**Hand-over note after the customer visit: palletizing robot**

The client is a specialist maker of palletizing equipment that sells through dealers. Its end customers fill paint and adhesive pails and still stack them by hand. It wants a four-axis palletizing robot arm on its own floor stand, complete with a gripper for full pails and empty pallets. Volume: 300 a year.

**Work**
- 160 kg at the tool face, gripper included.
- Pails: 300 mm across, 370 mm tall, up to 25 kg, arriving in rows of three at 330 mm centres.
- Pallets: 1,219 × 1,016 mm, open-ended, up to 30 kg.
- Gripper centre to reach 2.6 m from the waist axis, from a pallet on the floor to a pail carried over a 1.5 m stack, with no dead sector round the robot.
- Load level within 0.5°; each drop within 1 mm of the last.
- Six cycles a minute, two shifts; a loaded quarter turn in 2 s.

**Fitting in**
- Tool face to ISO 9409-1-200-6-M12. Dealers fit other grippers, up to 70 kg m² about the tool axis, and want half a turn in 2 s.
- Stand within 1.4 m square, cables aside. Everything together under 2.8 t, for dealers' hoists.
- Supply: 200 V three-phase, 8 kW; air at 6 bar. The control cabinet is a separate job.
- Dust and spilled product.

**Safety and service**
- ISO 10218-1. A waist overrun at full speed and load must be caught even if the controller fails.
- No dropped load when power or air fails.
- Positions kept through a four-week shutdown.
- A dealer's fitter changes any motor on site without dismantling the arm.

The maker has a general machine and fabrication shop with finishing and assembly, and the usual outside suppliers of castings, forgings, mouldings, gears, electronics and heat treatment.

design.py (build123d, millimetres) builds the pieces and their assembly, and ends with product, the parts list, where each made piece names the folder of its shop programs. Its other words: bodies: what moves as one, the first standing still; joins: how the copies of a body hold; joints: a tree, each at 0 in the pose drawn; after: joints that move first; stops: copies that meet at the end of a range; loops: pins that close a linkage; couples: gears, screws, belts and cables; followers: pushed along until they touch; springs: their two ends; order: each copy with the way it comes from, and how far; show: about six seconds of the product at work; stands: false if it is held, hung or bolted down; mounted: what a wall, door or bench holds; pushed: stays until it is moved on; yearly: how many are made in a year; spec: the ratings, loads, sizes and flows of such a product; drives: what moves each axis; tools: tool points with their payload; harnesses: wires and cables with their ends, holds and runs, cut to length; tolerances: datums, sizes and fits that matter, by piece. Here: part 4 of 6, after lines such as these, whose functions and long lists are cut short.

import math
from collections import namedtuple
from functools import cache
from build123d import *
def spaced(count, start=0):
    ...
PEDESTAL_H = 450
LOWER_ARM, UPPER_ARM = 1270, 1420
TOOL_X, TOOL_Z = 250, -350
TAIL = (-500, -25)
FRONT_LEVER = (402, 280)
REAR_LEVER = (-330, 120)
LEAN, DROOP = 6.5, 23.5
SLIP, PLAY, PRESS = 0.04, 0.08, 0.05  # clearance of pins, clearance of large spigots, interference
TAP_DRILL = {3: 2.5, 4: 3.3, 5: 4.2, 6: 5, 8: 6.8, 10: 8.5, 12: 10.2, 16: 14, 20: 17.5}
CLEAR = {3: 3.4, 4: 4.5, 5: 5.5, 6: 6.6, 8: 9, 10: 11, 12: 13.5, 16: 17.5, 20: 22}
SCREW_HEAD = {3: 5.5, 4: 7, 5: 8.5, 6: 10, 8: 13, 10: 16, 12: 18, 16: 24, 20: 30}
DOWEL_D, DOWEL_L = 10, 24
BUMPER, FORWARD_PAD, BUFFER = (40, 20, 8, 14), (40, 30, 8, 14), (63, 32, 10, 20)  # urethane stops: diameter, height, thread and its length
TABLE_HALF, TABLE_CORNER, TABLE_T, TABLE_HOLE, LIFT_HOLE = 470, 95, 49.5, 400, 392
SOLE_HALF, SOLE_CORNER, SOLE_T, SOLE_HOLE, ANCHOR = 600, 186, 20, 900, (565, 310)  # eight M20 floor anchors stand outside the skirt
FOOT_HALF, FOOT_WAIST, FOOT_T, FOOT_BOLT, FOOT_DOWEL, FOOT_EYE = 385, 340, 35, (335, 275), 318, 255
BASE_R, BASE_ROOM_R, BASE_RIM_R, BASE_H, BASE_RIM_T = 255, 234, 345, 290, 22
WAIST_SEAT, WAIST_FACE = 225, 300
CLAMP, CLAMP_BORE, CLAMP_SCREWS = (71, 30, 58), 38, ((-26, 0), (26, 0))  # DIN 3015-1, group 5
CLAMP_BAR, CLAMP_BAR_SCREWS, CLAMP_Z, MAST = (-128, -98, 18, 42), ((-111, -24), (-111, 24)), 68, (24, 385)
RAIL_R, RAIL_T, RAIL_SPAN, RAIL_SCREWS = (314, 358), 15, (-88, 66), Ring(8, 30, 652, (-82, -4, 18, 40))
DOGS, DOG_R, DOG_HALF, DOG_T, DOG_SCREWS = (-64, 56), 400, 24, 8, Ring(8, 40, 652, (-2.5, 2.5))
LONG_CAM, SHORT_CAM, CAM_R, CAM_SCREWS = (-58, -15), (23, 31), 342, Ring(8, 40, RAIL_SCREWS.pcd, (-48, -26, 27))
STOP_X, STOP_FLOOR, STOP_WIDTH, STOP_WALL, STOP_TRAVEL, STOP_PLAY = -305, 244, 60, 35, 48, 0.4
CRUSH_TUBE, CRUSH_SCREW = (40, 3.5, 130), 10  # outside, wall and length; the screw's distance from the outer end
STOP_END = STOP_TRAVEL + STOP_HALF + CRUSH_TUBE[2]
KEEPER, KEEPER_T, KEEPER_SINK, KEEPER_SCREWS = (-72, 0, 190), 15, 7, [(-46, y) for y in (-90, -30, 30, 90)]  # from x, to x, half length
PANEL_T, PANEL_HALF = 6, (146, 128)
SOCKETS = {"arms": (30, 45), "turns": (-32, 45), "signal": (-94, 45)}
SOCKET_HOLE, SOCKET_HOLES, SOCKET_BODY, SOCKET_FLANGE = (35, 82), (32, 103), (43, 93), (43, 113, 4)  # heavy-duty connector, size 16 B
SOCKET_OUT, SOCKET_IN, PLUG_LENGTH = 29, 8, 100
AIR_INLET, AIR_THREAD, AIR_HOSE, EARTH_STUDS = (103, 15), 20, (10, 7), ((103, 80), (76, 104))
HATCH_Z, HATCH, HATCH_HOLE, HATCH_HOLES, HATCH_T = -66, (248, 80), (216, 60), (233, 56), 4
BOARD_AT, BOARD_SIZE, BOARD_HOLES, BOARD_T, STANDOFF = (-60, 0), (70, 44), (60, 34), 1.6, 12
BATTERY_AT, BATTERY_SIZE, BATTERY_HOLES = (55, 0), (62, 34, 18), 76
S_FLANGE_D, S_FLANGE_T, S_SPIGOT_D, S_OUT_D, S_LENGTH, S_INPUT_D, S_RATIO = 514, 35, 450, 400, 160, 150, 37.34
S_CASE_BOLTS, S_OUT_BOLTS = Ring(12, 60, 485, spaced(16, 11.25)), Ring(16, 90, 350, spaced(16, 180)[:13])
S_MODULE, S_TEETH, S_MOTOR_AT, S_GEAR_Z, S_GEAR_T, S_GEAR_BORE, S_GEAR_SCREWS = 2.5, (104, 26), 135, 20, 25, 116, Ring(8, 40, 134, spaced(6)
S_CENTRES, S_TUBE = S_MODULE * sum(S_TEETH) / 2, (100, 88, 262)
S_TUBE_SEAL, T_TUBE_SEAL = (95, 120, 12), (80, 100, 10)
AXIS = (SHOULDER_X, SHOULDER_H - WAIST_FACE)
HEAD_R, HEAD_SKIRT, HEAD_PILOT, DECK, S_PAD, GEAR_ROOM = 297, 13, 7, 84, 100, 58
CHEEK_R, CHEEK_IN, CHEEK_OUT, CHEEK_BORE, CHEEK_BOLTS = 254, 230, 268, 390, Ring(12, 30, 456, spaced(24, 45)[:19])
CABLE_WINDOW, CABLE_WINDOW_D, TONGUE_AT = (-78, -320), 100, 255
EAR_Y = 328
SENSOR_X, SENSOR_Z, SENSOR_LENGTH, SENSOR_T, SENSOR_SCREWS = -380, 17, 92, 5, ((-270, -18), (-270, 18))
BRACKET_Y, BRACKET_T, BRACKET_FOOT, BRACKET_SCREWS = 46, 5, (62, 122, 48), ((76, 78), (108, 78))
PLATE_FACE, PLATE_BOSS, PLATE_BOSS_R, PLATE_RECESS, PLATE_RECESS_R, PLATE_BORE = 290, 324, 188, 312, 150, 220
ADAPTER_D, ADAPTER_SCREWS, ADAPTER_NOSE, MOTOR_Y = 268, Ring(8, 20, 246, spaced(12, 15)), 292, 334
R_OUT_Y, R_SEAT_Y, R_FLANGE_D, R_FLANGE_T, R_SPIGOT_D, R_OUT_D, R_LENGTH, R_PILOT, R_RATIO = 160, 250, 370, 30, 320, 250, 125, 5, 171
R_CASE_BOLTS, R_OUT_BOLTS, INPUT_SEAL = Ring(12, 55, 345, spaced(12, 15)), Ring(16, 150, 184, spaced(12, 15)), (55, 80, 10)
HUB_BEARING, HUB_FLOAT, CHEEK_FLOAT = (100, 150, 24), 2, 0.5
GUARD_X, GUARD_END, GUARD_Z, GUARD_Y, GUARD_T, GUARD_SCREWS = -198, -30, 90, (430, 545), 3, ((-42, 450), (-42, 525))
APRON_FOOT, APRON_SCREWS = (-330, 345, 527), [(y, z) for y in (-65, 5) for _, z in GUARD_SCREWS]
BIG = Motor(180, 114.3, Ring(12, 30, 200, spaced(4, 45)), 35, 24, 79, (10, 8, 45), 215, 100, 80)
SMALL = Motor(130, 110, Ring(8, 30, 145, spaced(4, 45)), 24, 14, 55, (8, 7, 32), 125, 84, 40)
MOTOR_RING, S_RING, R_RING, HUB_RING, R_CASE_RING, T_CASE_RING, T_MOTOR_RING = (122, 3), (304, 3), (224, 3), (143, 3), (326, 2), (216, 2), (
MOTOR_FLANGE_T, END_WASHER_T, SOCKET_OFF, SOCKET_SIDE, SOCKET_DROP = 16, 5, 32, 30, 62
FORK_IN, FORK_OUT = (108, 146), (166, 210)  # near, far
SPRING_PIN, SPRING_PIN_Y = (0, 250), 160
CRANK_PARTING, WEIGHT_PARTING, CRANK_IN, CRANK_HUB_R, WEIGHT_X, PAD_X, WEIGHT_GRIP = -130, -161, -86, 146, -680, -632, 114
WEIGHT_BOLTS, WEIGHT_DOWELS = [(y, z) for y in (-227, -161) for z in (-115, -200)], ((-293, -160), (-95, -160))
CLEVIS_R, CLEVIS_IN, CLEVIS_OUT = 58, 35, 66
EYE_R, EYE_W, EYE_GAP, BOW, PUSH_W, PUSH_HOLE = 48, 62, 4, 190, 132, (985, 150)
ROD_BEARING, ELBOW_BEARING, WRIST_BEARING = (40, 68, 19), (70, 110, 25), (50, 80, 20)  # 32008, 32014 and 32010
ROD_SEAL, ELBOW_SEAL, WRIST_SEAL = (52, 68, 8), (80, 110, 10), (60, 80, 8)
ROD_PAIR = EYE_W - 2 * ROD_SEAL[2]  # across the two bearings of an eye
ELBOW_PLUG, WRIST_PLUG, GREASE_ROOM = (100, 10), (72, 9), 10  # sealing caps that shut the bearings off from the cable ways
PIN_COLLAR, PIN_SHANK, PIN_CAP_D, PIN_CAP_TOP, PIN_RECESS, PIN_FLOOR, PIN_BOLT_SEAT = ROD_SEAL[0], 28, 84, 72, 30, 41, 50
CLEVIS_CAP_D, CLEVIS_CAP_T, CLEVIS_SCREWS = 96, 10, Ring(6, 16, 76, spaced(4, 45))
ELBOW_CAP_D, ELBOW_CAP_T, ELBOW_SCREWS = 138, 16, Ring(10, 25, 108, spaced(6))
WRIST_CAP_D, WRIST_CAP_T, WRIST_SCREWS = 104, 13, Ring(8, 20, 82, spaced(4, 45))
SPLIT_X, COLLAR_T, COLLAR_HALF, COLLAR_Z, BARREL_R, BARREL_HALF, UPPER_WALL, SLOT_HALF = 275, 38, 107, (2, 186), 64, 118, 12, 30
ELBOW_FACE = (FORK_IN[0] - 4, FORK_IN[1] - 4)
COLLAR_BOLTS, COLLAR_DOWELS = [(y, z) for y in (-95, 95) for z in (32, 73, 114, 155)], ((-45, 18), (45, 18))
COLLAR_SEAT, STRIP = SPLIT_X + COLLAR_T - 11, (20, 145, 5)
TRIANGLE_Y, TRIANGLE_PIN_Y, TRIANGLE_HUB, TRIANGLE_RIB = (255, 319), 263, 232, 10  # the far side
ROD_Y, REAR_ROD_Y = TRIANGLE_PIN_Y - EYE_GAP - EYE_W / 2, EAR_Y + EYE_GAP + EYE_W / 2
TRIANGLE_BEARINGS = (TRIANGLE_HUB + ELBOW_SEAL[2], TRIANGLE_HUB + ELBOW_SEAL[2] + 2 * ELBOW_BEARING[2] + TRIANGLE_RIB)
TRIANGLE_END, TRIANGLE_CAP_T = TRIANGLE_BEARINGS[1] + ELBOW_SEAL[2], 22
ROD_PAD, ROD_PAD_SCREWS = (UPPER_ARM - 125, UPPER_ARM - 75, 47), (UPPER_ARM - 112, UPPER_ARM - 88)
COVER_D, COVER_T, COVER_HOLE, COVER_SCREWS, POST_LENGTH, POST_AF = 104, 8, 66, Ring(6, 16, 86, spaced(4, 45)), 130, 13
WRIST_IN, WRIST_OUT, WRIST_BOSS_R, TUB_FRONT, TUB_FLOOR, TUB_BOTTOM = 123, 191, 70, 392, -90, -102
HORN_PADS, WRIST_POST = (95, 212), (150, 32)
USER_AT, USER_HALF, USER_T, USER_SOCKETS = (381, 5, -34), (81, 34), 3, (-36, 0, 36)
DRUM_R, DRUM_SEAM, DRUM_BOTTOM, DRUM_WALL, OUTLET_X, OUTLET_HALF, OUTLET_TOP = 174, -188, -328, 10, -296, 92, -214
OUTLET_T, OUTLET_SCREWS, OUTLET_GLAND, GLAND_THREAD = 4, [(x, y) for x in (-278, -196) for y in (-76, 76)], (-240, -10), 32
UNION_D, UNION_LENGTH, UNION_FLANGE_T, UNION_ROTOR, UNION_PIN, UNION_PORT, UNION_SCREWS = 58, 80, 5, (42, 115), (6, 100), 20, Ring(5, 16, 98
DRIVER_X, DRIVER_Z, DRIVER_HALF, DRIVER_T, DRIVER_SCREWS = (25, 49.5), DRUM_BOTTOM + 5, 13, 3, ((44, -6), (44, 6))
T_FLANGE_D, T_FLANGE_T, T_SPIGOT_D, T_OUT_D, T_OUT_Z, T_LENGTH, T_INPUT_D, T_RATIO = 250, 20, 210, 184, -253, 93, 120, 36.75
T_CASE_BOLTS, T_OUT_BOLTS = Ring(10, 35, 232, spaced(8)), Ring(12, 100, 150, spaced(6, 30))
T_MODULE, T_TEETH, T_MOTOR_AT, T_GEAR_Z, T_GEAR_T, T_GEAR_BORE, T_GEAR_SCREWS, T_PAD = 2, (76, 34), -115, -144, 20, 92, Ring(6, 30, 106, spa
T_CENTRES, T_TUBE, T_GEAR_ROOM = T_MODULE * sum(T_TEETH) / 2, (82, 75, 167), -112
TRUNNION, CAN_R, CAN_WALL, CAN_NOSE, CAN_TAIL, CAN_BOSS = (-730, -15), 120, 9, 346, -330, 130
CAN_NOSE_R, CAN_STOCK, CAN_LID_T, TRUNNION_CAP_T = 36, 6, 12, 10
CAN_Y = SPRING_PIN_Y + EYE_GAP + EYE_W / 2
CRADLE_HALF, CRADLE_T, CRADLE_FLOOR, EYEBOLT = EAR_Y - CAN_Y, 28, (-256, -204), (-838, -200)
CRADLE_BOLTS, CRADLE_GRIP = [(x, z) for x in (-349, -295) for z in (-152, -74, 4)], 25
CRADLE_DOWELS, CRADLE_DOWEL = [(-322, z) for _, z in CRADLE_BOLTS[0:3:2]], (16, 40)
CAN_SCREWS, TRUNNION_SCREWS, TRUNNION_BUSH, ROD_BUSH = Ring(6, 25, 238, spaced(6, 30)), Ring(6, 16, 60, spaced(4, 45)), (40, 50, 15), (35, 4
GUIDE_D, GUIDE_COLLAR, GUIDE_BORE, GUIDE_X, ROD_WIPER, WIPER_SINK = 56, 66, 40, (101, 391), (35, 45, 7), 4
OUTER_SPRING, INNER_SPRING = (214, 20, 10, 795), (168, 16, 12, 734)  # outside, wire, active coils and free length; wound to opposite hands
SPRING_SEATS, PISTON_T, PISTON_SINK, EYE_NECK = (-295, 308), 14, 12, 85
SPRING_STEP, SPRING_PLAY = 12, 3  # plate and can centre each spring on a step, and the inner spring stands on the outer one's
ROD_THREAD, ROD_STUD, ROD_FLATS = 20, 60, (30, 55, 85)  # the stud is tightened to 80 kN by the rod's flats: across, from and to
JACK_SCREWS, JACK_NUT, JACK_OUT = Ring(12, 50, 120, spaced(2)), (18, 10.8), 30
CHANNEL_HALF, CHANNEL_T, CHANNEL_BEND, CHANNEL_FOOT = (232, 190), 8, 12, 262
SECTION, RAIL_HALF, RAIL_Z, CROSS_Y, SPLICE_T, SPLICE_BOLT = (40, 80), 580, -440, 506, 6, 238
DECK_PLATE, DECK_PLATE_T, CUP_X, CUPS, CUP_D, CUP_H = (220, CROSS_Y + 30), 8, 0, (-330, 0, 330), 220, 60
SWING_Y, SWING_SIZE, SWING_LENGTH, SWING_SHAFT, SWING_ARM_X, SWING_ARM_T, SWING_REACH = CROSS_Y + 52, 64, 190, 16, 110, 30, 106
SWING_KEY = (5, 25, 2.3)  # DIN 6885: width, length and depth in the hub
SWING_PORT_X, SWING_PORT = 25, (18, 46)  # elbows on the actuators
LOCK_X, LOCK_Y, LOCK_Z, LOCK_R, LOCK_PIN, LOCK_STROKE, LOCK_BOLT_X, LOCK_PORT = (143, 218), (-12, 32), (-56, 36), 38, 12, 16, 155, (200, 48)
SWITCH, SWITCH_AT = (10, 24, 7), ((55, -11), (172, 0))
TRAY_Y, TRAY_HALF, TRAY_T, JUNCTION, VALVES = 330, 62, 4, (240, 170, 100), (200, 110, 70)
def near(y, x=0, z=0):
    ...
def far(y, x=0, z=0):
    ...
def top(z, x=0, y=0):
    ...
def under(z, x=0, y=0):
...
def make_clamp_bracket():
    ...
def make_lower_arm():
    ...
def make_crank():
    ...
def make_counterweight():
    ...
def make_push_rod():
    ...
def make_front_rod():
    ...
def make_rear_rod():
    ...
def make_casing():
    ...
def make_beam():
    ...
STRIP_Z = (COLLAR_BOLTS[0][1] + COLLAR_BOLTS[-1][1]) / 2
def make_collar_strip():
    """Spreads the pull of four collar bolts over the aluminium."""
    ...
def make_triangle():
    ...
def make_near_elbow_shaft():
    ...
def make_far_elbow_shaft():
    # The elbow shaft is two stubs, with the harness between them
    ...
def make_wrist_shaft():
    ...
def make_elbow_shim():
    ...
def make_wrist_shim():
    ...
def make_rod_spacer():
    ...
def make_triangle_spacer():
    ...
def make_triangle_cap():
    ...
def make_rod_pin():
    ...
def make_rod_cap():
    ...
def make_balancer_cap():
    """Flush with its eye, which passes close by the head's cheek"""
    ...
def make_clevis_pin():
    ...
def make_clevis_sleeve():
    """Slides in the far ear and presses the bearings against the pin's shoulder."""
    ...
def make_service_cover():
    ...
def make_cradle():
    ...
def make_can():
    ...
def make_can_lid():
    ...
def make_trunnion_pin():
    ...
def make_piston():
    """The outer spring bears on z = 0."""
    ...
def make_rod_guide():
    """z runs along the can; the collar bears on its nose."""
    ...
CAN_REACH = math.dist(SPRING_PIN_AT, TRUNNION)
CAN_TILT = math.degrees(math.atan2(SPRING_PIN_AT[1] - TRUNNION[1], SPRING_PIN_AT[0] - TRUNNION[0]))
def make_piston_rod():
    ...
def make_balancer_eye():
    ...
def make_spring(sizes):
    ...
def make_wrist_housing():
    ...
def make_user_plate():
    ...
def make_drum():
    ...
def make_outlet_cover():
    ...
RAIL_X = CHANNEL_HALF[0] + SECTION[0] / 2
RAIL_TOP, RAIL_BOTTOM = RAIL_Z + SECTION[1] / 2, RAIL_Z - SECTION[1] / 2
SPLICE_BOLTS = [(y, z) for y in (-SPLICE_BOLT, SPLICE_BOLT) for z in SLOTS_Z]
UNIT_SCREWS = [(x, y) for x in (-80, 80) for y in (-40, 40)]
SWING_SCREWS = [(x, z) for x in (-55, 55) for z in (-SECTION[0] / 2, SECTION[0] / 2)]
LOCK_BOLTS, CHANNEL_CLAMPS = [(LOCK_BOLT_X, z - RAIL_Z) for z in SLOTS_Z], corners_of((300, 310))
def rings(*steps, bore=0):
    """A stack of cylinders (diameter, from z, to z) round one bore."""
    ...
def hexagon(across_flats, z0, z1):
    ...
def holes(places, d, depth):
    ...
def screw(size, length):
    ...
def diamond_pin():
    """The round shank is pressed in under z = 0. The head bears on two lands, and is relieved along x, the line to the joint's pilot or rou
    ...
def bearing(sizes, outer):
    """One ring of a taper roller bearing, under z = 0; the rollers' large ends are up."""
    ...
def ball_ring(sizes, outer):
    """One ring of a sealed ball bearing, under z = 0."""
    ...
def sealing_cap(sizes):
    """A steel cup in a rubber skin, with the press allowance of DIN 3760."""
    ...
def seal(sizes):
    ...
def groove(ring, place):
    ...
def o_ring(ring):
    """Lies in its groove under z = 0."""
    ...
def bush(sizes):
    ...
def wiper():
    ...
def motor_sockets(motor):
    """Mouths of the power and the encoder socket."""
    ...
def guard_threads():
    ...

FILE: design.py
@cache
def motor_case(motor):
    """Stator, brake and encoder housing; the flange face is z = 0."""
    half, flute, end = motor.flange / 2, SCREW_HEAD[motor.bolts.size] / 2 + 4, motor.body + motor.cap_length
    bolt = motor.bolts.pcd / 2 / math.sqrt(2)
    corner = [(half, bolt - flute - 6, 4), (half - 6, bolt - flute, 2), (bolt - flute, bolt - flute, flute - 2), (bolt - flute, half - 6, 2), (bolt - flute - 6, half, 4)]
    with BuildPart() as part:
        extrude(outline(fourfold([(half, half - 16), (half - 16, half)])), amount=MOTOR_FLANGE_T)
        extrude(outline(fourfold(corner)), amount=motor.body)
        for z in (0.2 * motor.body, 0.72 * motor.body):
            add(prism(oblong(-200, 200, -200, 200) - oblong(2 - half, half - 2, 2 - half, half - 2), top(z), 3), mode=Mode.SUBTRACT)
        add(spun([(0, -4), (motor.pilot / 2 - SLIP / 2, -4, 0.5), (motor.pilot / 2 - SLIP / 2, 1), (half - 12, 1), (half - 12, motor.body + 14, 5), (motor.cap / 2, motor.body + 14), (motor.cap / 2, end, 8), (0, end)]))
        if motor is BIG:
            add(slab(oblong(-40, 40, -34, 56, 14), top(motor.body + 24), motor.cap_length - 20, edge=4))
            add([Solid.make_cylinder(6.5, 6, p) for p in spots(top(motor.body), fourfold([(half - 12, 42), (42, half - 12)]))])
        for mouth, r in zip(motor_sockets(motor), (20 if motor is BIG else 13, 13)):
            add(Solid.make_cylinder(r, 46, mouth.offset(-46)))
            if motor is BIG:
                add(prism(oblong(-r - 1, r + 1, -14, 14, 4), back(8 - half, mouth.origin.Y, mouth.origin.Z + 34), SOCKET_OFF + 12))
        holes(around(top(MOTOR_FLANGE_T), motor.bolts), CLEAR[motor.bolts.size], MOTOR_FLANGE_T)
        if motor is BIG:
            holes(guard_threads(), 6, 14)
            groove(MOTOR_RING, under(0))
        add(rings((motor.shaft + 10.1, -5, 30), (half + 1, 30, 0.7 * motor.body), (motor.shaft + 0.1, 0.7 * motor.body, motor.body)), mode=Mode.SUBTRACT)
    return part.part


@cache
def key(motor):
    width, height, length = motor.key
    middle = -(motor.reach + motor.collar) / 2
    return prism(oblong(-width / 2, width / 2, middle - length / 2, middle + length / 2, width / 2 - 0.1), front(motor.shaft / 2 + 3 - height), height)


@cache
def rotor(motor):
    with BuildPart() as part:
        add(rings((motor.shaft - 0.02, -motor.reach, -motor.collar), (motor.shaft + 10, -motor.collar, 30.1), (motor.flange / 2, 30.1, 0.7 * motor.body - 0.1), (motor.shaft, 0.7 * motor.body - 0.1, motor.body - 1)))
        add(key(motor), mode=Mode.SUBTRACT)
        holes([under(-motor.reach)], 8, 22)
    return part.part


def main_bearing(out_d, z0, z1, play=0):
    """The ring by which a reducer's output runs in its case."""
    return rings((out_d + 14 + 2 * play, z0 - play, z1 + play))


def reducer_case(flange_d, flange_z, spigot_d, z0, z1, out_d, bolts, ring=None, drain=None):
    with BuildPart() as part:
        add(rings((spigot_d - PLAY, z0, flange_z[0]), (flange_d, *flange_z), (spigot_d - PLAY, flange_z[1], z1), bore=out_d + 0.1))
        add(main_bearing(out_d, *flange_z, play=0.05), mode=Mode.SUBTRACT)
        holes(around(top(flange_z[1]), bolts), CLEAR[bolts.size], flange_z[1] - flange_z[0])
        if ring:
            groove(ring, top(flange_z[1]))
        if drain:
            holes([drain], 8, (spigot_d - out_d) / 2 + 1)
    return part.part


S_FLANGE_Z = (WAIST_SEAT - WAIST_FACE, WAIST_SEAT - WAIST_FACE + S_FLANGE_T)
R_FLANGE_Z, T_FLANGE_Z = (R_SEAT_Y - R_FLANGE_T, R_SEAT_Y), (DRUM_SEAM - T_FLANGE_T, DRUM_SEAM)


def waist_case():
    return reducer_case(S_FLANGE_D, S_FLANGE_Z, S_SPIGOT_D, 35 - S_LENGTH, -14, S_OUT_D, S_CASE_BOLTS, drain=S_DRAIN)


def waist_output():
    with BuildPart() as part:
        add(rings((260, -S_LENGTH, 30 - S_LENGTH), (S_OUT_D - PLAY, 30 - S_LENGTH, 0)))
        add(main_bearing(S_OUT_D, *S_FLANGE_Z))
        holes([top(0)], S_TUBE[0] + 1, S_LENGTH)
        holes([top(0)], S_INPUT_D + 0.1, 100)
        holes([top(-80)], S_INPUT_D + 20.1, 20)
        holes([under(-S_LENGTH)], S_TUBE_SEAL[1] - PRESS, S_TUBE_SEAL[2])
        groove(S_RING, top(0))
        holes(around(top(0), S_OUT_BOLTS), 16, 30)
        holes([top(0, *S_DOWEL)], DOWEL_D + SLIP, DOWEL_L / 2 + 2)
    return part.part


def waist_input():
    with BuildPart() as part:
        add(rings((S_INPUT_D + 20, -99.9, -80.1), (S_INPUT_D, -80.1, S_GEAR_Z), (S_GEAR_BORE - SLIP, S_GEAR_Z, S_GEAR_Z + 12), bore=S_TUBE[0] + 4))
        holes(around(top(S_GEAR_Z), S_GEAR_SCREWS), 8, 20)
    return part.part


def shoulder_case():
    return reducer_case(R_FLANGE_D, R_FLANGE_Z, R_SPIGOT_D, R_OUT_Y + 14, R_SEAT_Y + 30, R_OUT_D, R_CASE_BOLTS, R_CASE_RING, R_DRAIN)


def shoulder_output():
    end = top(R_OUT_Y + R_LENGTH)
    with BuildPart() as part:
        add(rings((R_OUT_D - PLAY, R_OUT_Y, R_OUT_Y + R_LENGTH)))
        add(main_bearing(R_OUT_D, *R_FLANGE_Z))
        holes([end], INPUT_SEAL[0] + 0.1, 95)
        holes([end.offset(-75)], INPUT_SEAL[0] + 20.1, 20)
        for ring in (R_RING, HUB_RING):
            groove(ring, under(R_OUT_Y))
        holes(around(end, R_OUT_BOLTS), CLEAR[16], R_LENGTH)
        holes([under(R_OUT_Y, *R_DOWEL)], DOWEL_D + SLIP, DOWEL_L / 2 + 2)
    return part.part


def shoulder_input():
    low, end = R_OUT_Y + R_LENGTH - 94.9, MOTOR_Y - BIG.collar
    with BuildPart() as part:
        add(rings((INPUT_SEAL[0] + 20, low, low + 19.8), (INPUT_SEAL[0], low + 19.8, end)))
        holes([top(end)], BIG.shaft, 58)
        add(keyway(BIG, end - 58, 58), mode=Mode.SUBTRACT)
    return part.part

def wrist_case():
    return reducer_case(T_FLANGE_D, T_FLANGE_Z, T_SPIGOT_D, T_OUT_Z + 14, DRUM_SEAM + 26, T_OUT_D, T_CASE_BOLTS, T_CASE_RING, T_DRAIN)


def wrist_output():
    with BuildPart() as part:
        add(rings((T_OUT_D - PLAY, T_OUT_Z, T_OUT_Z + T_LENGTH)))
        add(main_bearing(T_OUT_D, *T_FLANGE_Z))
        holes([under(T_OUT_Z)], T_TUBE[0] + 1, T_LENGTH)
        holes([under(T_OUT_Z)], T_TUBE_SEAL[1] - PRESS, T_TUBE_SEAL[2])
        holes([top(T_OUT_Z + T_LENGTH)], T_INPUT_D + 0.1, 50)
        holes([top(T_OUT_Z + T_LENGTH - 35)], T_INPUT_D + 16.1, 15)
        holes(around(under(T_OUT_Z), T_OUT_BOLTS), 12, 24)
        holes([under(T_OUT_Z, *T_DOWEL)], DOWEL_D + SLIP, DOWEL_L / 2 + 2)
    return part.part


def wrist_input():
    low = T_OUT_Z + T_LENGTH - 49.9
    with BuildPart() as part:
        add(rings((T_INPUT_D + 16, low, low + 14.8), (T_INPUT_D, low + 14.8, T_GEAR_Z), (T_GEAR_BORE - SLIP, T_GEAR_Z, T_GEAR_Z + 10), bore=T_TUBE[0] + 3))
        holes(around(top(T_GEAR_Z), T_GEAR_SCREWS), 6, 15)
    return part.part


def union_stator():
    """Its flange lies on z = 0; air enters the head on -x, and the signals on +y."""
    with BuildPart() as part:
        extrude(belt([(UNION_SCREWS.pcd / 2, 0, 8), (0, 1, UNION_D / 2), (-UNION_SCREWS.pcd / 2, 0, 8), (0, -1, UNION_D / 2)]), amount=UNION_FLANGE_T)
        add([rings((UNION_D, -UNION_LENGTH, 0)), block((2 * UNION_PORT, 2 * UNION_PORT), 0, UNION_PORT + 13)])
        add(rings((30.1, -UNION_LENGTH, -60.1), (44.1, -60.1, -19.9)), mode=Mode.SUBTRACT)
        holes(around(top(UNION_FLANGE_T), UNION_SCREWS), CLEAR[5], UNION_FLANGE_T)
    return part.part


def union_rotor():
    (d, end), (pin, drop) = UNION_ROTOR, UNION_PIN
    return (rings((d, -end, -UNION_LENGTH - 1), (30, -UNION_LENGTH - 1, -60), (44, -60, -20)) + Solid.make_cylinder(pin / 2, DRIVER_X[0] + 8, front(0, 0, -drop))).solid()


def bulkhead(thread, bore, body_d, out, inward):
    """A socket, union or gland with its collar on z = 0 and its thread through the wall below."""
    return rings((thread, -inward, 0), (body_d + 8, 0, 5), (body_d, 5, out), bore=bore)


def lock_nut(thread, across_flats, thick=6):
    return (hexagon(across_flats, -thick, 0) - rings((thread, -thick, 0))).solid()


def nut(thread, across_flats, thick):
    return (hexagon(across_flats, 0, thick) - rings((thread, 0, thick))).solid()


def block(size, z0, z1, radius=4):
    return prism(oblong(-size[0] / 2, size[0] / 2, -size[1] / 2, size[1] / 2, radius), top(z0), z1 - z0)


def socket_insert():
    return block([v - 1 for v in SOCKET_HOLE], -SOCKET_IN, SOCKET_OUT + 12)


def panel_socket():
    with BuildPart() as part:
        add([block(SOCKET_FLANGE, 0, SOCKET_FLANGE[2], 1), block(SOCKET_BODY, SOCKET_FLANGE[2], SOCKET_OUT), socket_insert()])
        holes(spots(top(SOCKET_FLANGE[2]), corners_of(SOCKET_HOLES)), CLEAR[4], SOCKET_FLANGE[2])
    return part.part


def cable_plug():
    """A hood with its M40 gland."""
    width, length = SOCKET_BODY
    with BuildPart() as part:
        add([block(SOCKET_BODY, SOCKET_OUT, SOCKET_OUT + 76), hexagon(46, SOCKET_OUT + 76, SOCKET_OUT + PLUG_LENGTH)])
        for y in (14 - length / 2, length / 2 - 14):
            add(Pos(0, y) * block((width + 8, 40), 14, SOCKET_OUT + 16))
        add([block(SOCKET_BODY, 0, SOCKET_OUT), socket_insert()], mode=Mode.SUBTRACT)
    return part.part


def battery():
    length, width, height = BATTERY_SIZE
    with BuildPart() as part:
        extrude(oblong(-length / 2, length / 2, -width / 2, width / 2, 4), amount=height)
        extrude(oblong(-BATTERY_HOLES / 2 - 6, BATTERY_HOLES / 2 + 6, -8, 8, 4), amount=2)
        holes([top(2, x * BATTERY_HOLES / 2) for x in (-1, 1)], CLEAR[4], 2)
    return part.part


def standoff():
    return (hexagon(5.5, 0, STANDOFF) + rings((3, -4, 0)) - rings((3, STANDOFF - 7, STANDOFF))).solid()


def tie_post():
    return (hexagon(POST_AF, 0, POST_LENGTH) + rings((8, -8, 0))).solid()


def bumper(sizes):
    d, height, thread, length = sizes
    return spun([(0, -length), (thread / 2, -length), (thread / 2, 0), (d / 2, 0), (d / 2 - 2, height, 4), (0, height)])


def cable_clamp():
    length, width, height = CLAMP
    with BuildPart() as part:
        extrude(oblong(-length / 2, length / 2, -width / 2, width / 2, 4), amount=height)
        holes([far(width / 2, 0, height / 2)], CLAMP_BORE, width)
        holes(spots(top(height), CLAMP_SCREWS), CLEAR[6], height)
    return part.part


def flush_nipple():
    return (hexagon(7, 0, 3) + rings((6, -6, 0)) - Solid.make_cone(1, 2.5, 1.5, top(1.5))).solid()


def nipple():
    return (hexagon(10, 0, 4) + spun([(0, -6), (4, -6), (4, 1), (2.4, 5), (2.4, 7), (3.3, 9, 1), (2, 12), (0, 12)])).solid()


def sensor():
    return rings((18, 0, SENSOR_LENGTH - 10), (12, SENSOR_LENGTH - 10, SENSOR_LENGTH))


def eyebolt():
    return (rings((12, -20, 0), (26, 0, 10)) + Solid.make_torus(24, 7, near(0, 0, 33))).solid()


def slot_nut():
    """Lies behind the lips of a slot whose mouth is z = 0."""
    return (prism(outline([(-9, -4), (-9, -7), (-4, -11.5), (4, -11.5), (9, -7), (9, -4)]), front(-10), 20) - rings((8, -12, 0))).solid()


def end_cap():
    pegs = [Solid.make_cylinder((TAP_DRILL[8] + 0.09) / 2, 10, top(-10, 0, y)) for y in (-SECTION[0] / 2, SECTION[0] / 2)]
    return (prism(oblong(-SECTION[0] / 2, SECTION[0] / 2, -SECTION[1] / 2, SECTION[1] / 2, 3), top(0), 4) + pegs).solid()


def suction_cup():
    r = CUP_D / 2
    return spun([(3, -CUP_H + 24), (r - 26, -CUP_H + 22), (r - 4, -CUP_H), (r, -CUP_H + 2), (r - 18, -CUP_H + 32, 6), (24, -CUP_H + 38), (24, 0), (10, 0), (10, 26), (3, 26)])


def swing_case():
    half, end = SWING_SIZE / 2, SWING_LENGTH / 2
    with BuildPart() as part:
        add(prism(oblong(-half, half, -half, half, 6), front(18 - end), SWING_LENGTH - 36))
        add(prism(oblong(2 - half, half - 2, 2 - half, half - 2, 8), front(-end), SWING_LENGTH))
        add([prism(oblong(y - 2.5, y + 2.5, z - 2.5, z + 2.5), front(18 - end), SWING_LENGTH - 36) for y, z in ((-half, -7), (-half, 7), (-18, half), (-4, half), (22, half))], mode=Mode.SUBTRACT)
        add([Pos(x, SWING_PORT[0] - 8) * block((12, 16), half, SWING_PORT[1] + 6, 2) for x in (-SWING_PORT_X, SWING_PORT_X)])
        holes([front(end)], SWING_SHAFT + 0.1, SWING_LENGTH)
        holes([front(40)], 30, 80)
        holes(spots(near(-half), SWING_SCREWS), CLEAR[8], SWING_SIZE)
        holes(SWITCH_SEATS[:1], 3, 6)
    return part.part


def swing_shaft():
    """With its two keys."""
    end, (width, length, depth) = SWING_ARM_X + SWING_ARM_T, SWING_KEY
    with BuildPart() as part:
        add(front(0) * rings((SWING_SHAFT - 0.02, -end, -39.9), (29.8, -39.9, 39.9), (SWING_SHAFT - 0.02, 39.9, end)))
        for x in (-end, SWING_ARM_X):
            add(prism(oblong(x, x + SWING_ARM_T, -8, 8), under(1 - SWING_SHAFT / 2), 2), mode=Mode.SUBTRACT)
            add(prism(oblong(-length / 2, length / 2, -width / 2, width / 2, 2.4), near(0, x + SWING_ARM_T / 2), SWING_SHAFT / 2 + depth - 0.3))
    return part.part


def lock_case():
    with BuildPart() as part:
        add(prism(oblong(*LOCK_Y, *LOCK_Z, 3), front(LOCK_X[0]), LOCK_X[1] - LOCK_X[0]))
        add(Pos(LOCK_PORT[0], 0) * block((12, 16), LOCK_Z[1], LOCK_PORT[1] + 6, 2))
        add(front(LOCK_X[0], 0, -LOCK_R) * rings((LOCK_PIN + 0.05, 0, 30), (20.1, 30, 40 + LOCK_STROKE)), mode=Mode.SUBTRACT)
        holes(spots(near(LOCK_Y[0]), LOCK_BOLTS), CLEAR[8], LOCK_Y[1] - LOCK_Y[0])
        holes(SWITCH_SEATS[1:], 3, 6)
    return part.part


def lock_pin():
    """Drawn back, with its tip on z = 0."""
    r, piston = LOCK_PIN / 2, 30 + LOCK_STROKE
    return spun([(0, 0), (r - 1.5, 0), (r, 3), (r, piston), (10, piston), (10, piston + 10), (0, piston + 10)])


def cylinder_switch():
    with BuildPart() as part:
        add(block(SWITCH, 0, SWITCH[2], 1))
        holes([top(SWITCH[2])], CLEAR[3], SWITCH[2])
    return part.part


def junction_box():
    length, width, height = JUNCTION
    with BuildPart() as part:
        extrude(oblong(3 - length / 2, length / 2 - 3, 3 - width / 2, width / 2 - 3, 10), amount=height - 14)
        add(slab(oblong(-length / 2, length / 2, -width / 2, width / 2, 12), top(height - 14), 14, edge=4))
        add(prism(oblong(-14, 14, 30, height - 18, 4), front(length / 2 - 4), 8))
        add([p * rings((9, 0, 2.5)) for p in spots(top(height), corners_of((length - 26, width - 26)))])
        extrude(oblong(-length / 2 - 16, length / 2 + 16, 20 - width / 2, width / 2 - 20, 6), amount=3)
        holes(spots(under(0), UNIT_SCREWS), 6, 12)
    return part.part


def valve_island():
    length, width, height = VALVES
    with BuildPart() as part:
        extrude(oblong(-length / 2, length / 2, -width / 2, width / 2, 4), amount=height - 30)
        for x in (-66, -22, 22, 66):
            add(slab(oblong(x - 18, x + 18, 8 - width / 2, width / 2 - 8, 5), top(height - 30), 30, edge=2))
        holes(spots(under(0), UNIT_SCREWS), 6, 12)
    return part.part



def shift(point, y=0):
    return Pos(point[0], y, point[1])


def at(frame, places):
    return [frame * p.location for p in places]


def on(frames, places):
    return [place for frame in frames for place in at(frame, places)]


UPRIGHT, SLOPING = Rot(0, LEAN - 90, 0), Rot(0, DROOP, 0)
BASE = Pos(0, 0, PEDESTAL_H)
HEAD = BASE * Pos(0, 0, WAIST_FACE)
SHOULDER = HEAD * shift(AXIS)
LOWER, CRANK = SHOULDER * UPRIGHT, SHOULDER * SLOPING
ELBOW = Pos((LOWER * Pos(LOWER_ARM, 0, 0)).position)
UPPER = ELBOW * SLOPING
WRIST = Pos((UPPER * Pos(UPPER_ARM, 0, 0)).position)
TOOL = WRIST * Pos(TOOL_X, 0, 0)
PUSH_ROD = Pos((CRANK * shift(TAIL)).position) * UPRIGHT
REAR_ROD = SHOULDER * shift(REAR_LEVER, REAR_ROD_Y) * UPRIGHT
FRONT_ROD = ELBOW * shift(FRONT_LEVER, ROD_Y) * SLOPING
CAN = SHOULDER * shift(TRUNNION, CAN_Y) * Rot(0, -CAN_TILT, 0)
PANEL = BASE * PANEL_PLANE.location
LID = PANEL * Pos(0, HATCH_Z, PANEL_T)
BOARD = LID * under(-STANDOFF, *BOARD_AT).location

SIDES = [near(0), far(0)]
DRIVES = at(SHOULDER, SIDES)  # U, L
PLATES = [drive * Rot(0, 0, way * TONGUE_AT) for drive, way in zip(DRIVES, (1, -1))]
ADAPTERS = [drive * Pos(0, 0, MOTOR_Y) for drive in DRIVES]
S_MOTOR, T_MOTOR = HEAD * S_PAD_PLANE.location, WRIST * T_PAD_PLANE.location
S_ROTOR, T_ROTOR = (frame * Rot(0, 0, a + 180 + (180 + a * wheel) / teeth) for frame, a, (wheel, teeth) in ((S_MOTOR, S_MOTOR_AT, S_TEETH), (T_MOTOR, T_MOTOR_AT, T_TEETH)))
S_PINION, T_PINION = (frame * Pos(0, 0, -motor.collar - pinion_length(motor)) for frame, motor in ((S_ROTOR, BIG), (T_ROTOR, SMALL)))
ROD_PINS = [LOWER * far(SPRING_PIN_Y, *SPRING_PIN).location, SHOULDER * far(EAR_Y, *REAR_LEVER).location, *at(ELBOW, [far(EAR_Y, *REAR_LEVER), near(TRIANGLE_PIN_Y, *FRONT_LEVER)])]
CLEVISES = [CRANK * shift(TAIL), UPPER * shift(TAIL), WRIST * shift(FRONT_LEVER, ROD_Y)]
CLEVIS_PINS, CLEVIS_SLEEVES = on(CLEVISES, [near(-CLEVIS_OUT)]), on(CLEVISES, [far(CLEVIS_OUT)])
EYES = [CAN * Pos(CAN_REACH, 0, 0), REAR_ROD, REAR_ROD * Pos(LOWER_ARM, 0, 0), FRONT_ROD, *CLEVISES]
EYE_PLACES = [*EYES[:4], PUSH_ROD, PUSH_ROD * Pos(LOWER_ARM, 0, 0), FRONT_ROD * Pos(UPPER_ARM, 0, 0)]
EYE_NIPPLES = [*[EYE_GREASE] * 4, PUSH_GREASE, PUSH_GREASE, EYE_GREASE]
EYE_FACES = on(EYES, [side.offset(EYE_W / 2) for side in SIDES])
ROD_BEARINGS = on(EYE_FACES, [top(-ROD_SEAL[2])])
ELBOW_SHAFTS = at(ELBOW * UPRIGHT, [side.offset(y) for side, y in zip(SIDES, FORK_OUT)])
ELBOW_SEALS = at(ELBOW, [*(side.offset(y) for side, y in zip(SIDES, ELBOW_FACE)), near(TRIANGLE_HUB), far(TRIANGLE_END)])
ELBOW_BEARINGS = on(ELBOW_SEALS, [top(-ELBOW_SEAL[2])])
WRIST_SHAFTS, WRIST_SEALS = (at(WRIST, [side.offset(y) for side in SIDES]) for y in (WRIST_OUT, BARREL_HALF))
WRIST_BEARINGS = on(WRIST_SEALS, [top(-WRIST_SEAL[2])])
TRUNNION_PINS = at(SHOULDER * shift(TRUNNION, CAN_Y), [side.offset(CRADLE_HALF + CRADLE_T) for side in SIDES])
COVERS = at(LOWER, LOWER_HOLES) + at(UPPER, [CASING_HOLE, BEAM_HOLE])
DOG_PLACES = [BASE * Rot(0, 0, a) * Pos(0, 0, BASE_H + RAIL_T) for a in DOGS]
SOCKET_PLACES = at(PANEL, spots(top(PANEL_T), SOCKETS.values()))
OUTPUTS = [CRANK * near(0).location, LOWER * far(0).location]
GREASE_INLETS = at(HEAD, [S_GREASE]) + on(DRIVES, [R_GREASE]) + at(WRIST, [T_GREASE])
GREASE_OUTLETS = at(HEAD, [S_DRAIN]) + on(PLATES, [R_DRAIN]) + at(TOOL, [T_DRAIN])
PIVOT_NIPPLES = at(UPPER, ELBOW_GREASE) + at(ELBOW, [TRIANGLE_GREASE]) + on(WRIST_SHAFTS, [top(WRIST_CAP_T)])
# Base, counterweight and upper arm each sit on one round dowel and one diamond pin
PIN_PAIRS = at(BASE, [turn(top(0, *p), 90) for p in FOOT_DOWELS]) + at(CRANK, [back(WEIGHT_X, *p) for p in WEIGHT_DOWELS]) + at(UPPER, spots(front(SPLIT_X), COLLAR_DOWELS))
DOWELS = PIN_PAIRS[::2]
DIAMOND_PINS = (PIN_PAIRS[1::2] + at(HEAD, [turn(under(0, *S_DOWEL), -S_DOWEL_AT)]) + on(OUTPUTS, [top(R_OUT_Y, *R_DOWEL)])
                + at(TOOL, [top(z, *T_DOWEL) for z in (T_OUT_Z, DRUM_BOTTOM)]))
STOP, UNION = BASE * Pos(STOP_X, 0, STOP_FLOOR), TOOL * Pos(0, 0, T_PAD)
CLAMPS = [BASE * BASE_CLAMP.location, HEAD * MAST_CLAMP.location]
USER = WRIST * USER_PLANE.location
ENDS = [TOOL, TOOL * Rot(0, 0, 180)]
SWINGS, TRAYS = on(ENDS, [top(RAIL_Z, 0, -SWING_Y)]), on(ENDS, [top(RAIL_TOP, 0, -TRAY_Y)])
SWING_ARMS = on(SWINGS, [back(way * (SWING_ARM_X + SWING_ARM_T / 2)) for way in (1, -1)])
SWITCHES = on(SWINGS, SWITCH_SEATS)
RAIL_SIDE = front(RAIL_X + SECTION[0] / 2)
SPLICE_SEATS = on(ENDS, spots(back(CHANNEL_HALF[0] - CHANNEL_T), SPLICE_BOLTS))


def skirt_places(corner):
    radius, lean, *_ = skirt(corner)
    return [Rot(0, 0, a) * Pos(0, -radius, SOLE_T) * Rot(90 - lean, 0, 0) for a in spaced(4, 45 * corner)]


def copies(piece, places):
    return [place * piece for place in places]


def screws(frames, seat, ring):
    return copies(screw(ring.size, ring.length), on(frames, around(seat, ring)))


if __name__ == "__main__":
    assembly = Compound(children=[
        Pos(0, 0, 0) * make_sole(),  # Pedestal sole-1
        *copies(make_skirt(), skirt_places(False)),  # Pedestal side
        *copies(make_skirt(True), skirt_places(True)),  # Pedestal corner
        Pos(0, 0, PEDESTAL_H - TABLE_T) * make_table(),  # Pedestal table-1

        BASE * make_base(),  # Base-1
        *copies(screw(20, 60), at(BASE, spots(top(FOOT_T - 2), FOOT_BOLTS))),  # Base bolt
        *copies(rings((DOWEL_D, 0, DOWEL_L)), on(DOWELS, [top(-DOWEL_L / 2)])),  # Dowel
        *copies(diamond_pin(), DIAMOND_PINS),  # Diamond pin
        STOP * make_stop_block(),  # Stop block-1
        *copies(make_crush_tube(), at(STOP, [far(-STOP_END, 0, CRUSH_TUBE[0] / 2), near(STOP_END, 0, CRUSH_TUBE[0] / 2)])),  # Crush tube
        *copies(screw(8, 55), at(STOP, spots(top(CRUSH_TUBE[0]), CRUSH_SCREWS))),  # Crush tube screw
        BASE * Pos(STOP_X, 0, BASE_H) * make_stop_keeper(),  # Stop keeper-1
        *copies(screw(12, 35), at(BASE, spots(top(BASE_H + KEEPER_T - KEEPER_SINK, STOP_X), KEEPER_SCREWS))),  # Keeper screw
        BASE * make_clamp_bracket(),  # Clamp bracket-1
        *copies(screw(8, 16), at(BASE, spots(under(CLAMP_BAR[2] - BRACKET_T), CLAMP_BAR_SCREWS))),  # Clamp bracket screw
        *copies(cable_clamp(), CLAMPS),  # Harness clamp
        *copies(screw(6, 65), on(CLAMPS, spots(top(CLAMP[2]), CLAMP_SCREWS))),  # Clamp screw
        BASE * Pos(0, 0, BASE_H) * make_cam_rail(),  # Cam rail-1
        *screws([BASE], top(BASE_H + RAIL_T), RAIL_SCREWS),  # Cam rail screw
        *copies(make_dog(), DOG_PLACES),  # Zone dog
        *screws(DOG_PLACES, top(DOG_T), DOG_SCREWS),  # Dog screw
        BASE * Pos(0, 0, BASE_H + RAIL_T) * make_cam_strip(LONG_CAM),  # Long cam strip-1
        BASE * Pos(0, 0, BASE_H + RAIL_T) * make_cam_strip(SHORT_CAM),  # Short cam strip-1
        *screws([BASE], top(BASE_H + RAIL_T + DOG_T), CAM_SCREWS),  # Cam strip screw
        PANEL * make_panel(),  # Connector plate-1
        *copies(screw(6, 16), at(PANEL, spots(top(PANEL_T), PANEL_SCREWS))),  # Connector plate screw
        *copies(panel_socket(), SOCKET_PLACES),  # Socket
        *copies(screw(4, 10), at(PANEL, spots(top(PANEL_T + SOCKET_FLANGE[2]), SOCKET_SCREWS))),  # Socket screw
        *copies(cable_plug(), SOCKET_PLACES),  # Cable plug
        PANEL * Pos(*AIR_INLET, PANEL_T) * bulkhead(AIR_THREAD, AIR_HOSE[1], 20, 22, 22),  # Air union-1
        PANEL * Pos(*AIR_INLET, 0) * lock_nut(AIR_THREAD, 24),  # Air union nut-1
        *copies(screw(6, 6), at(PANEL, [under(0, *p) for p in EARTH_STUDS])),  # Earth screw
        LID * make_hatch(),  # Battery hatch-1
        *copies(screw(5, 10), at(LID, spots(top(HATCH_T), HATCH_SCREWS))),  # Hatch screw
        *copies(standoff(), at(BOARD, spots(top(-STANDOFF), BOARD_SCREWS))),  # Standoff
        BOARD * make_board(),  # Battery board-1
        *copies(screw(3, 6), at(BOARD, spots(top(BOARD_T), BOARD_SCREWS))),  # Board screw
        LID * under(0, *BATTERY_AT).location * battery(),  # Battery pack-1
        *copies(screw(4, 6), at(LID, [under(-2, *p) for p in BATTERY_SCREWS])),  # Battery screw

        HEAD * waist_case(),  # Waist reducer case-1
        HEAD * waist_output(),  # Waist reducer output-1
        HEAD * waist_input(),  # Waist reducer input-1
        HEAD * o_ring(S_RING),  # Waist O-ring-1
        HEAD * under(-S_LENGTH).location * seal(S_TUBE_SEAL),  # Waist tube seal-1
        *screws([BASE], top(WAIST_SEAT + S_FLANGE_T), S_CASE_BOLTS),  # Waist case bolt
        HEAD * Pos(0, 0, S_GEAR_Z) * make_waist_gear(),  # Waist gear-1
        *screws([HEAD], top(S_GEAR_Z + S_GEAR_T), S_GEAR_SCREWS),  # Waist gear screw
        HEAD * make_head(),  # Turning head-1
        *screws([HEAD], top(DECK - 17), S_OUT_BOLTS),  # Waist output bolt
        HEAD * Pos(0, 0, S_PAD) * make_waist_tube(),  # Waist cable tube-1
        HEAD * make_harness_bracket(),  # Harness bracket-1
        *copies(screw(8, 16), at(HEAD, spots(top(DECK + BRACKET_T), BRACKET_SCREWS) + spots(top(DECK + SENSOR_T), SENSOR_SCREWS))),  # Bracket screw
        HEAD * Pos(0, 0, DECK) * make_sensor_bracket(),  # Sensor bracket-1
        HEAD * Pos(SENSOR_X, 0, SENSOR_Z) * sensor(),  # Zone sensor-1
        *copies(lock_nut(18, 24, 4), at(HEAD, [top(DECK, SENSOR_X, 0), under(DECK + SENSOR_T, SENSOR_X, 0)])),  # Sensor nut
        *copies(nipple(), GREASE_INLETS + PIVOT_NIPPLES),  # Grease nipple
        *copies(screw(8, 10), GREASE_OUTLETS),  # Grease plug
        *copies(motor_case(BIG), [S_MOTOR, *ADAPTERS]),  # Main motor
        *copies(rotor(BIG), [S_ROTOR, *ADAPTERS]),  # Main rotor
        *copies(key(BIG), [S_ROTOR, *ADAPTERS]),  # Main key
        *copies(o_ring(MOTOR_RING), on([S_MOTOR, *ADAPTERS], [under(0)])),  # Motor O-ring
        *screws([S_MOTOR, *ADAPTERS], top(MOTOR_FLANGE_T), BIG.bolts),  # Motor bolt
        S_PINION * make_waist_pinion(),  # Waist pinion-1
        *copies(rings((44, -END_WASHER_T, 0), bore=CLEAR[8]), [S_PINION, T_PINION]),  # Shaft end washer
        *copies(screw(8, 25), on([S_PINION, T_PINION], [under(-END_WASHER_T)])),  # Pinion screw

        *copies(make_shoulder_plate(), PLATES),  # Shoulder plate
        *screws(PLATES, top(PLATE_FACE - 13), CHEEK_BOLTS),  # Cheek bolt
        *copies(shoulder_case(), PLATES),  # Shoulder reducer case
        *screws(PLATES, under(R_SEAT_Y - R_FLANGE_T), R_CASE_BOLTS),  # Shoulder case bolt
        *copies(shoulder_output(), OUTPUTS),  # Shoulder reducer output
        *copies(o_ring(R_RING), on(OUTPUTS, [under(R_OUT_Y)]) + on(DRIVES, [top(PLATE_RECESS)])),  # Shoulder O-ring
        *copies(o_ring(HUB_RING), on(OUTPUTS, [under(R_OUT_Y)])),  # Hub O-ring
        *copies(o_ring(R_CASE_RING), on(DRIVES, [top(R_SEAT_Y)])),  # Shoulder case O-ring
        *screws(OUTPUTS, top(R_OUT_Y + R_LENGTH), R_OUT_BOLTS),  # Shoulder output bolt
        *copies(shoulder_input(), DRIVES),  # Shoulder reducer input
        *copies(make_motor_adapter(), DRIVES),  # Motor adapter
        *copies(seal(INPUT_SEAL), on(DRIVES, [top(ADAPTER_NOSE + INPUT_SEAL[2])])),  # Input seal
        *screws(DRIVES, top(MOTOR_Y - 13), ADAPTER_SCREWS),  # Adapter screw
        DRIVES[0] * make_guard(),  # Plug guard-1
        *copies(screw(6, 12), at(ADAPTERS[0], [p.offset(GUARD_T) for p in guard_threads()])),  # Guard screw
        DRIVES[0] * front(GUARD_X - 2 * GUARD_T).location * make_apron(),  # Guard apron-1
        *copies(screw(6, 16), on(at(DRIVES[0], spots(front(GUARD_X), APRON_SCREWS)), [under(-2 * GUARD_T)])),  # Apron screw
        *copies(nut(6, 10, 5.2), at(DRIVES[0], spots(front(GUARD_X), APRON_SCREWS))),  # Apron nut

        LOWER * make_lower_arm(),  # Lower arm-1
        HEAD * FORWARD_SEAT.location * bumper(FORWARD_PAD),  # Forward pad-1
        *copies(bumper(BUMPER), at(LOWER, STRAIGHT_SEATS)),  # Stop pad
        *copies(bumper(BUFFER), at(HEAD, [RAISED_SEAT]) + at(LOWER, [BACK_SEAT, FOLDED_SEAT])),  # Buffer
        SHOULDER * far(CRANK_IN).location * ball_ring(HUB_BEARING, False),  # Hub bearing inner ring-1
        SHOULDER * far(CRANK_IN).location * ball_ring(HUB_BEARING, True),  # Hub bearing outer ring-1
        CRANK * make_crank(),  # Crank-1
        CRANK * make_counterweight(),  # Counterweight-1

        *copies(screw(16, 140), at(CRANK, [back(WEIGHT_X - WEIGHT_GRIP, *p) for p in WEIGHT_BOLTS])),  # Counterweight bolt
        PUSH_ROD * make_push_rod(),  # Push rod-1
        REAR_ROD * make_rear_rod(),  # Rear levelling rod-1
        FRONT_ROD * make_front_rod(),  # Front levelling rod-1
        *copies(screw(6, 10), at(FRONT_ROD, [top(ROD_PAD[2], x) for x in ROD_PAD_SCREWS])),  # Rod pad screw
        *copies(bearing(ROD_BEARING, False), ROD_BEARINGS),  # Rod bearing cone
        *copies(bearing(ROD_BEARING, True), ROD_BEARINGS),  # Rod bearing cup
        *copies(make_rod_spacer(), on(EYES, [far(ROD_BEARING[2] - ROD_PAIR / 2)])),  # Rod spacer
        *copies(make_rod_pin(), ROD_PINS),  # Rod pin
        *copies(seal(ROD_SEAL), on(EYE_FACES, [under(-ROD_SEAL[2])])),  # Rod seal
        *copies(flush_nipple(), [frame * seat.location for frame, seat in zip(EYE_PLACES, EYE_NIPPLES)]),  # Eye nipple
        ROD_PINS[0] * make_balancer_cap(),  # Balancer cap-1
        *copies(make_rod_cap(), ROD_PINS[1:]),  # Rod cap
        *copies(screw(12, 100), on(ROD_PINS, [top(PIN_BOLT_SEAT)])),  # Rod pin bolt
        *copies(make_clevis_pin(), CLEVIS_PINS),  # Clevis pin
        *screws(CLEVIS_PINS, top(CLEVIS_CAP_T - 7), CLEVIS_SCREWS),  # Clevis screw
        *copies(make_clevis_sleeve(), CLEVIS_SLEEVES),  # Clevis sleeve
        *copies(screw(12, 35), on(CLEVIS_SLEEVES, [top(-7)])),  # Clevis bolt

        SHOULDER * make_cradle(),  # Balancer cradle-1
        *copies(screw(16, 55), at(SHOULDER, [far(EAR_Y + CRADLE_GRIP, *p) for p in CRADLE_BOLTS])),  # Cradle bolt
        *copies(rings((CRADLE_DOWEL[0], 0, CRADLE_DOWEL[1])), at(SHOULDER, [far(EAR_Y - CRADLE_DOWEL[1] / 2, *p) for p in CRADLE_DOWELS])),  # Cradle dowel
        SHOULDER * shift(EYEBOLT, CAN_Y - CRADLE_HALF - 13) * eyebolt(),  # Eyebolt-1
        CAN * make_can(),  # Balancer can-1
        CAN * back(CAN_TAIL).location * make_can_lid(),  # Balancer lid-1
        *screws([CAN], back(CAN_TAIL - CAN_LID_T), CAN_SCREWS),  # Balancer lid screw
        *copies(bush(TRUNNION_BUSH), at(CAN, [side.offset(CAN_BOSS) for side in SIDES])),  # Trunnion bush
        *copies(make_trunnion_pin(), TRUNNION_PINS),  # Trunnion pin
        *screws(TRUNNION_PINS, top(TRUNNION_CAP_T - 7), TRUNNION_SCREWS),  # Trunnion screw
        *screws([CAN], back(CAN_TAIL - CAN_LID_T - JACK_OUT), JACK_SCREWS),  # Jacking screw
        *copies(nut(JACK_SCREWS.size, *JACK_NUT), at(CAN, around(back(CAN_TAIL - CAN_LID_T), JACK_SCREWS))),  # Jacking nut
        CAN * front(0).location * make_rod_guide(),  # Rod guide-1
        *copies(bush(ROD_BUSH), at(CAN, [front(GUIDE_X[1] - WIPER_SINK - ROD_WIPER[2]), back(GUIDE_X[0])])),  # Rod bush
        CAN * front(GUIDE_X[1] - WIPER_SINK).location * wiper(),  # Rod wiper-1
        CAN * front(SPRING_SEATS[0]).location * make_spring(OUTER_SPRING),  # Balancer spring-1
        CAN * front(SPRING_SEATS[0] + SPRING_STEP).location * make_spring(INNER_SPRING),  # Inner spring-1
        CAN * front(SPRING_SEATS[0]).location * make_piston(),  # Spring plate-1
        CAN * front(SPRING_SEATS[0] + SPRING_STEP).location * make_piston_rod(),  # Balancer rod-1
        CAN * back(SPRING_SEATS[0] - PISTON_T + PISTON_SINK).location * screw(ROD_THREAD, 45),  # Spring plate bolt-1
        CAN * front(CAN_REACH - EYE_NECK + ROD_STUD / 2).location * rings((ROD_THREAD, -ROD_STUD, 0)),  # Balancer stud-1
        EYES[0] * make_balancer_eye(),  # Balancer eye-1

        UPPER * make_casing(),  # Elbow casing-1
        UPPER * make_beam(),  # Upper arm-1
        *copies(make_collar_strip(), at(UPPER, [front(COLLAR_SEAT, y, STRIP_Z) for y, _ in COLLAR_BOLTS[::4]])),  # Collar strip
        *copies(screw(10, 50), at(UPPER, spots(front(COLLAR_SEAT + STRIP[2]), COLLAR_BOLTS))),  # Collar bolt
        *copies(bearing(ELBOW_BEARING, False), ELBOW_BEARINGS),  # Elbow bearing cone
        *copies(bearing(ELBOW_BEARING, True), ELBOW_BEARINGS),  # Elbow bearing cup
        *copies(seal(ELBOW_SEAL), on(ELBOW_SEALS, [under(-ELBOW_SEAL[2])])),  # Elbow seal
        *copies(sealing_cap(ELBOW_PLUG), on(ELBOW_BEARINGS[:2], [top(-ELBOW_BEARING[2] - GREASE_ROOM)])),  # Elbow sealing cap
        *copies(make_elbow_shim(), ELBOW_SHAFTS),  # Elbow shim
        ELBOW_SHAFTS[0] * make_near_elbow_shaft(),  # Near elbow shaft-1
        ELBOW_SHAFTS[1] * make_far_elbow_shaft(),  # Far elbow shaft-1
        *screws(ELBOW_SHAFTS, top(ELBOW_CAP_T - 11), ELBOW_SCREWS),  # Elbow screw
        ELBOW * make_triangle(),  # Triangle-1
        ELBOW * far(TRIANGLE_BEARINGS[0] + ELBOW_BEARING[2]).location * make_triangle_spacer(),  # Triangle spacer-1
        ELBOW_BEARINGS[-1] * make_triangle_cap(),  # Triangle cap-1
        ELBOW_BEARINGS[-1] * Pos(0, 0, TRIANGLE_CAP_T) * screw(16, 40),  # Triangle bolt-1
        *copies(make_service_cover(), COVERS),  # Service cover
        *screws(COVERS, top(COVER_T), COVER_SCREWS),  # Cover screw
        *copies(screw(8, 8), on(COVERS, [top(COVER_T)])),  # Cover plug
        WRIST * Pos(*WRIST_POST, TUB_FLOOR) * tie_post(),  # Tie post-1

        WRIST * make_wrist_housing(),  # Wrist housing-1
        *copies(bearing(WRIST_BEARING, False), WRIST_BEARINGS),  # Wrist bearing cone
        *copies(bearing(WRIST_BEARING, True), WRIST_BEARINGS),  # Wrist bearing cup
        *copies(seal(WRIST_SEAL), on(WRIST_SEALS, [under(-WRIST_SEAL[2])])),  # Wrist seal
        *copies(sealing_cap(WRIST_PLUG), on(WRIST_BEARINGS, [top(-WRIST_BEARING[2] - GREASE_ROOM)])),  # Wrist sealing cap
        *copies(make_wrist_shim(), WRIST_SHAFTS),  # Wrist shim
        *copies(make_wrist_shaft(), WRIST_SHAFTS),  # Wrist shaft
        *screws(WRIST_SHAFTS, top(WRIST_CAP_T - 9), WRIST_SCREWS),  # Wrist shaft screw
        TOOL * wrist_case(),  # Wrist reducer case-1
        TOOL * wrist_output(),  # Wrist reducer output-1
        TOOL * wrist_input(),  # Wrist reducer input-1
        TOOL * Pos(0, 0, DRUM_SEAM) * o_ring(T_CASE_RING),  # Wrist case O-ring-1
        TOOL * under(T_OUT_Z).location * seal(T_TUBE_SEAL),  # Wrist tube seal-1
        *screws([TOOL], under(DRUM_SEAM - T_FLANGE_T), T_CASE_BOLTS),  # Wrist case bolt
        TOOL * Pos(0, 0, T_GEAR_Z) * make_wrist_gear(),  # Wrist gear-1
        *screws([TOOL], top(T_GEAR_Z + T_GEAR_T), T_GEAR_SCREWS),  # Wrist gear screw
        TOOL * Pos(0, 0, T_PAD) * make_wrist_tube(),  # Wrist cable tube-1
        T_MOTOR * motor_case(SMALL),  # Wrist motor-1
        T_MOTOR * Pos(0, 0, -4) * o_ring(T_MOTOR_RING),  # Wrist motor O-ring-1
        T_ROTOR * rotor(SMALL),  # Wrist rotor-1
        T_ROTOR * key(SMALL),  # Wrist key-1
        T_PINION * make_wrist_pinion(),  # Wrist pinion-1
        *screws([T_MOTOR], top(MOTOR_FLANGE_T), SMALL.bolts),  # Wrist motor bolt
        USER * make_user_plate(),  # User plate-1
        *copies(screw(5, 12), at(USER, spots(top(USER_T), USER_SCREWS))),  # User plate screw
        *copies(bulkhead(16, 0, 12, 16, 11), [USER * Pos(y, 0, USER_T) for y in USER_SOCKETS]),  # User socket
        *copies(lock_nut(16, 19, 4), [USER * Pos(y, 0, 0) for y in USER_SOCKETS]),  # User socket nut
        TOOL * make_drum(),  # Tool drum-1
        TOOL * Pos(0, 0, OUTLET_TOP) * make_outlet_cover(),  # Outlet cover-1
        *copies(screw(5, 16), at(TOOL, spots(top(OUTLET_TOP + OUTLET_T), OUTLET_SCREWS))),  # Outlet screw
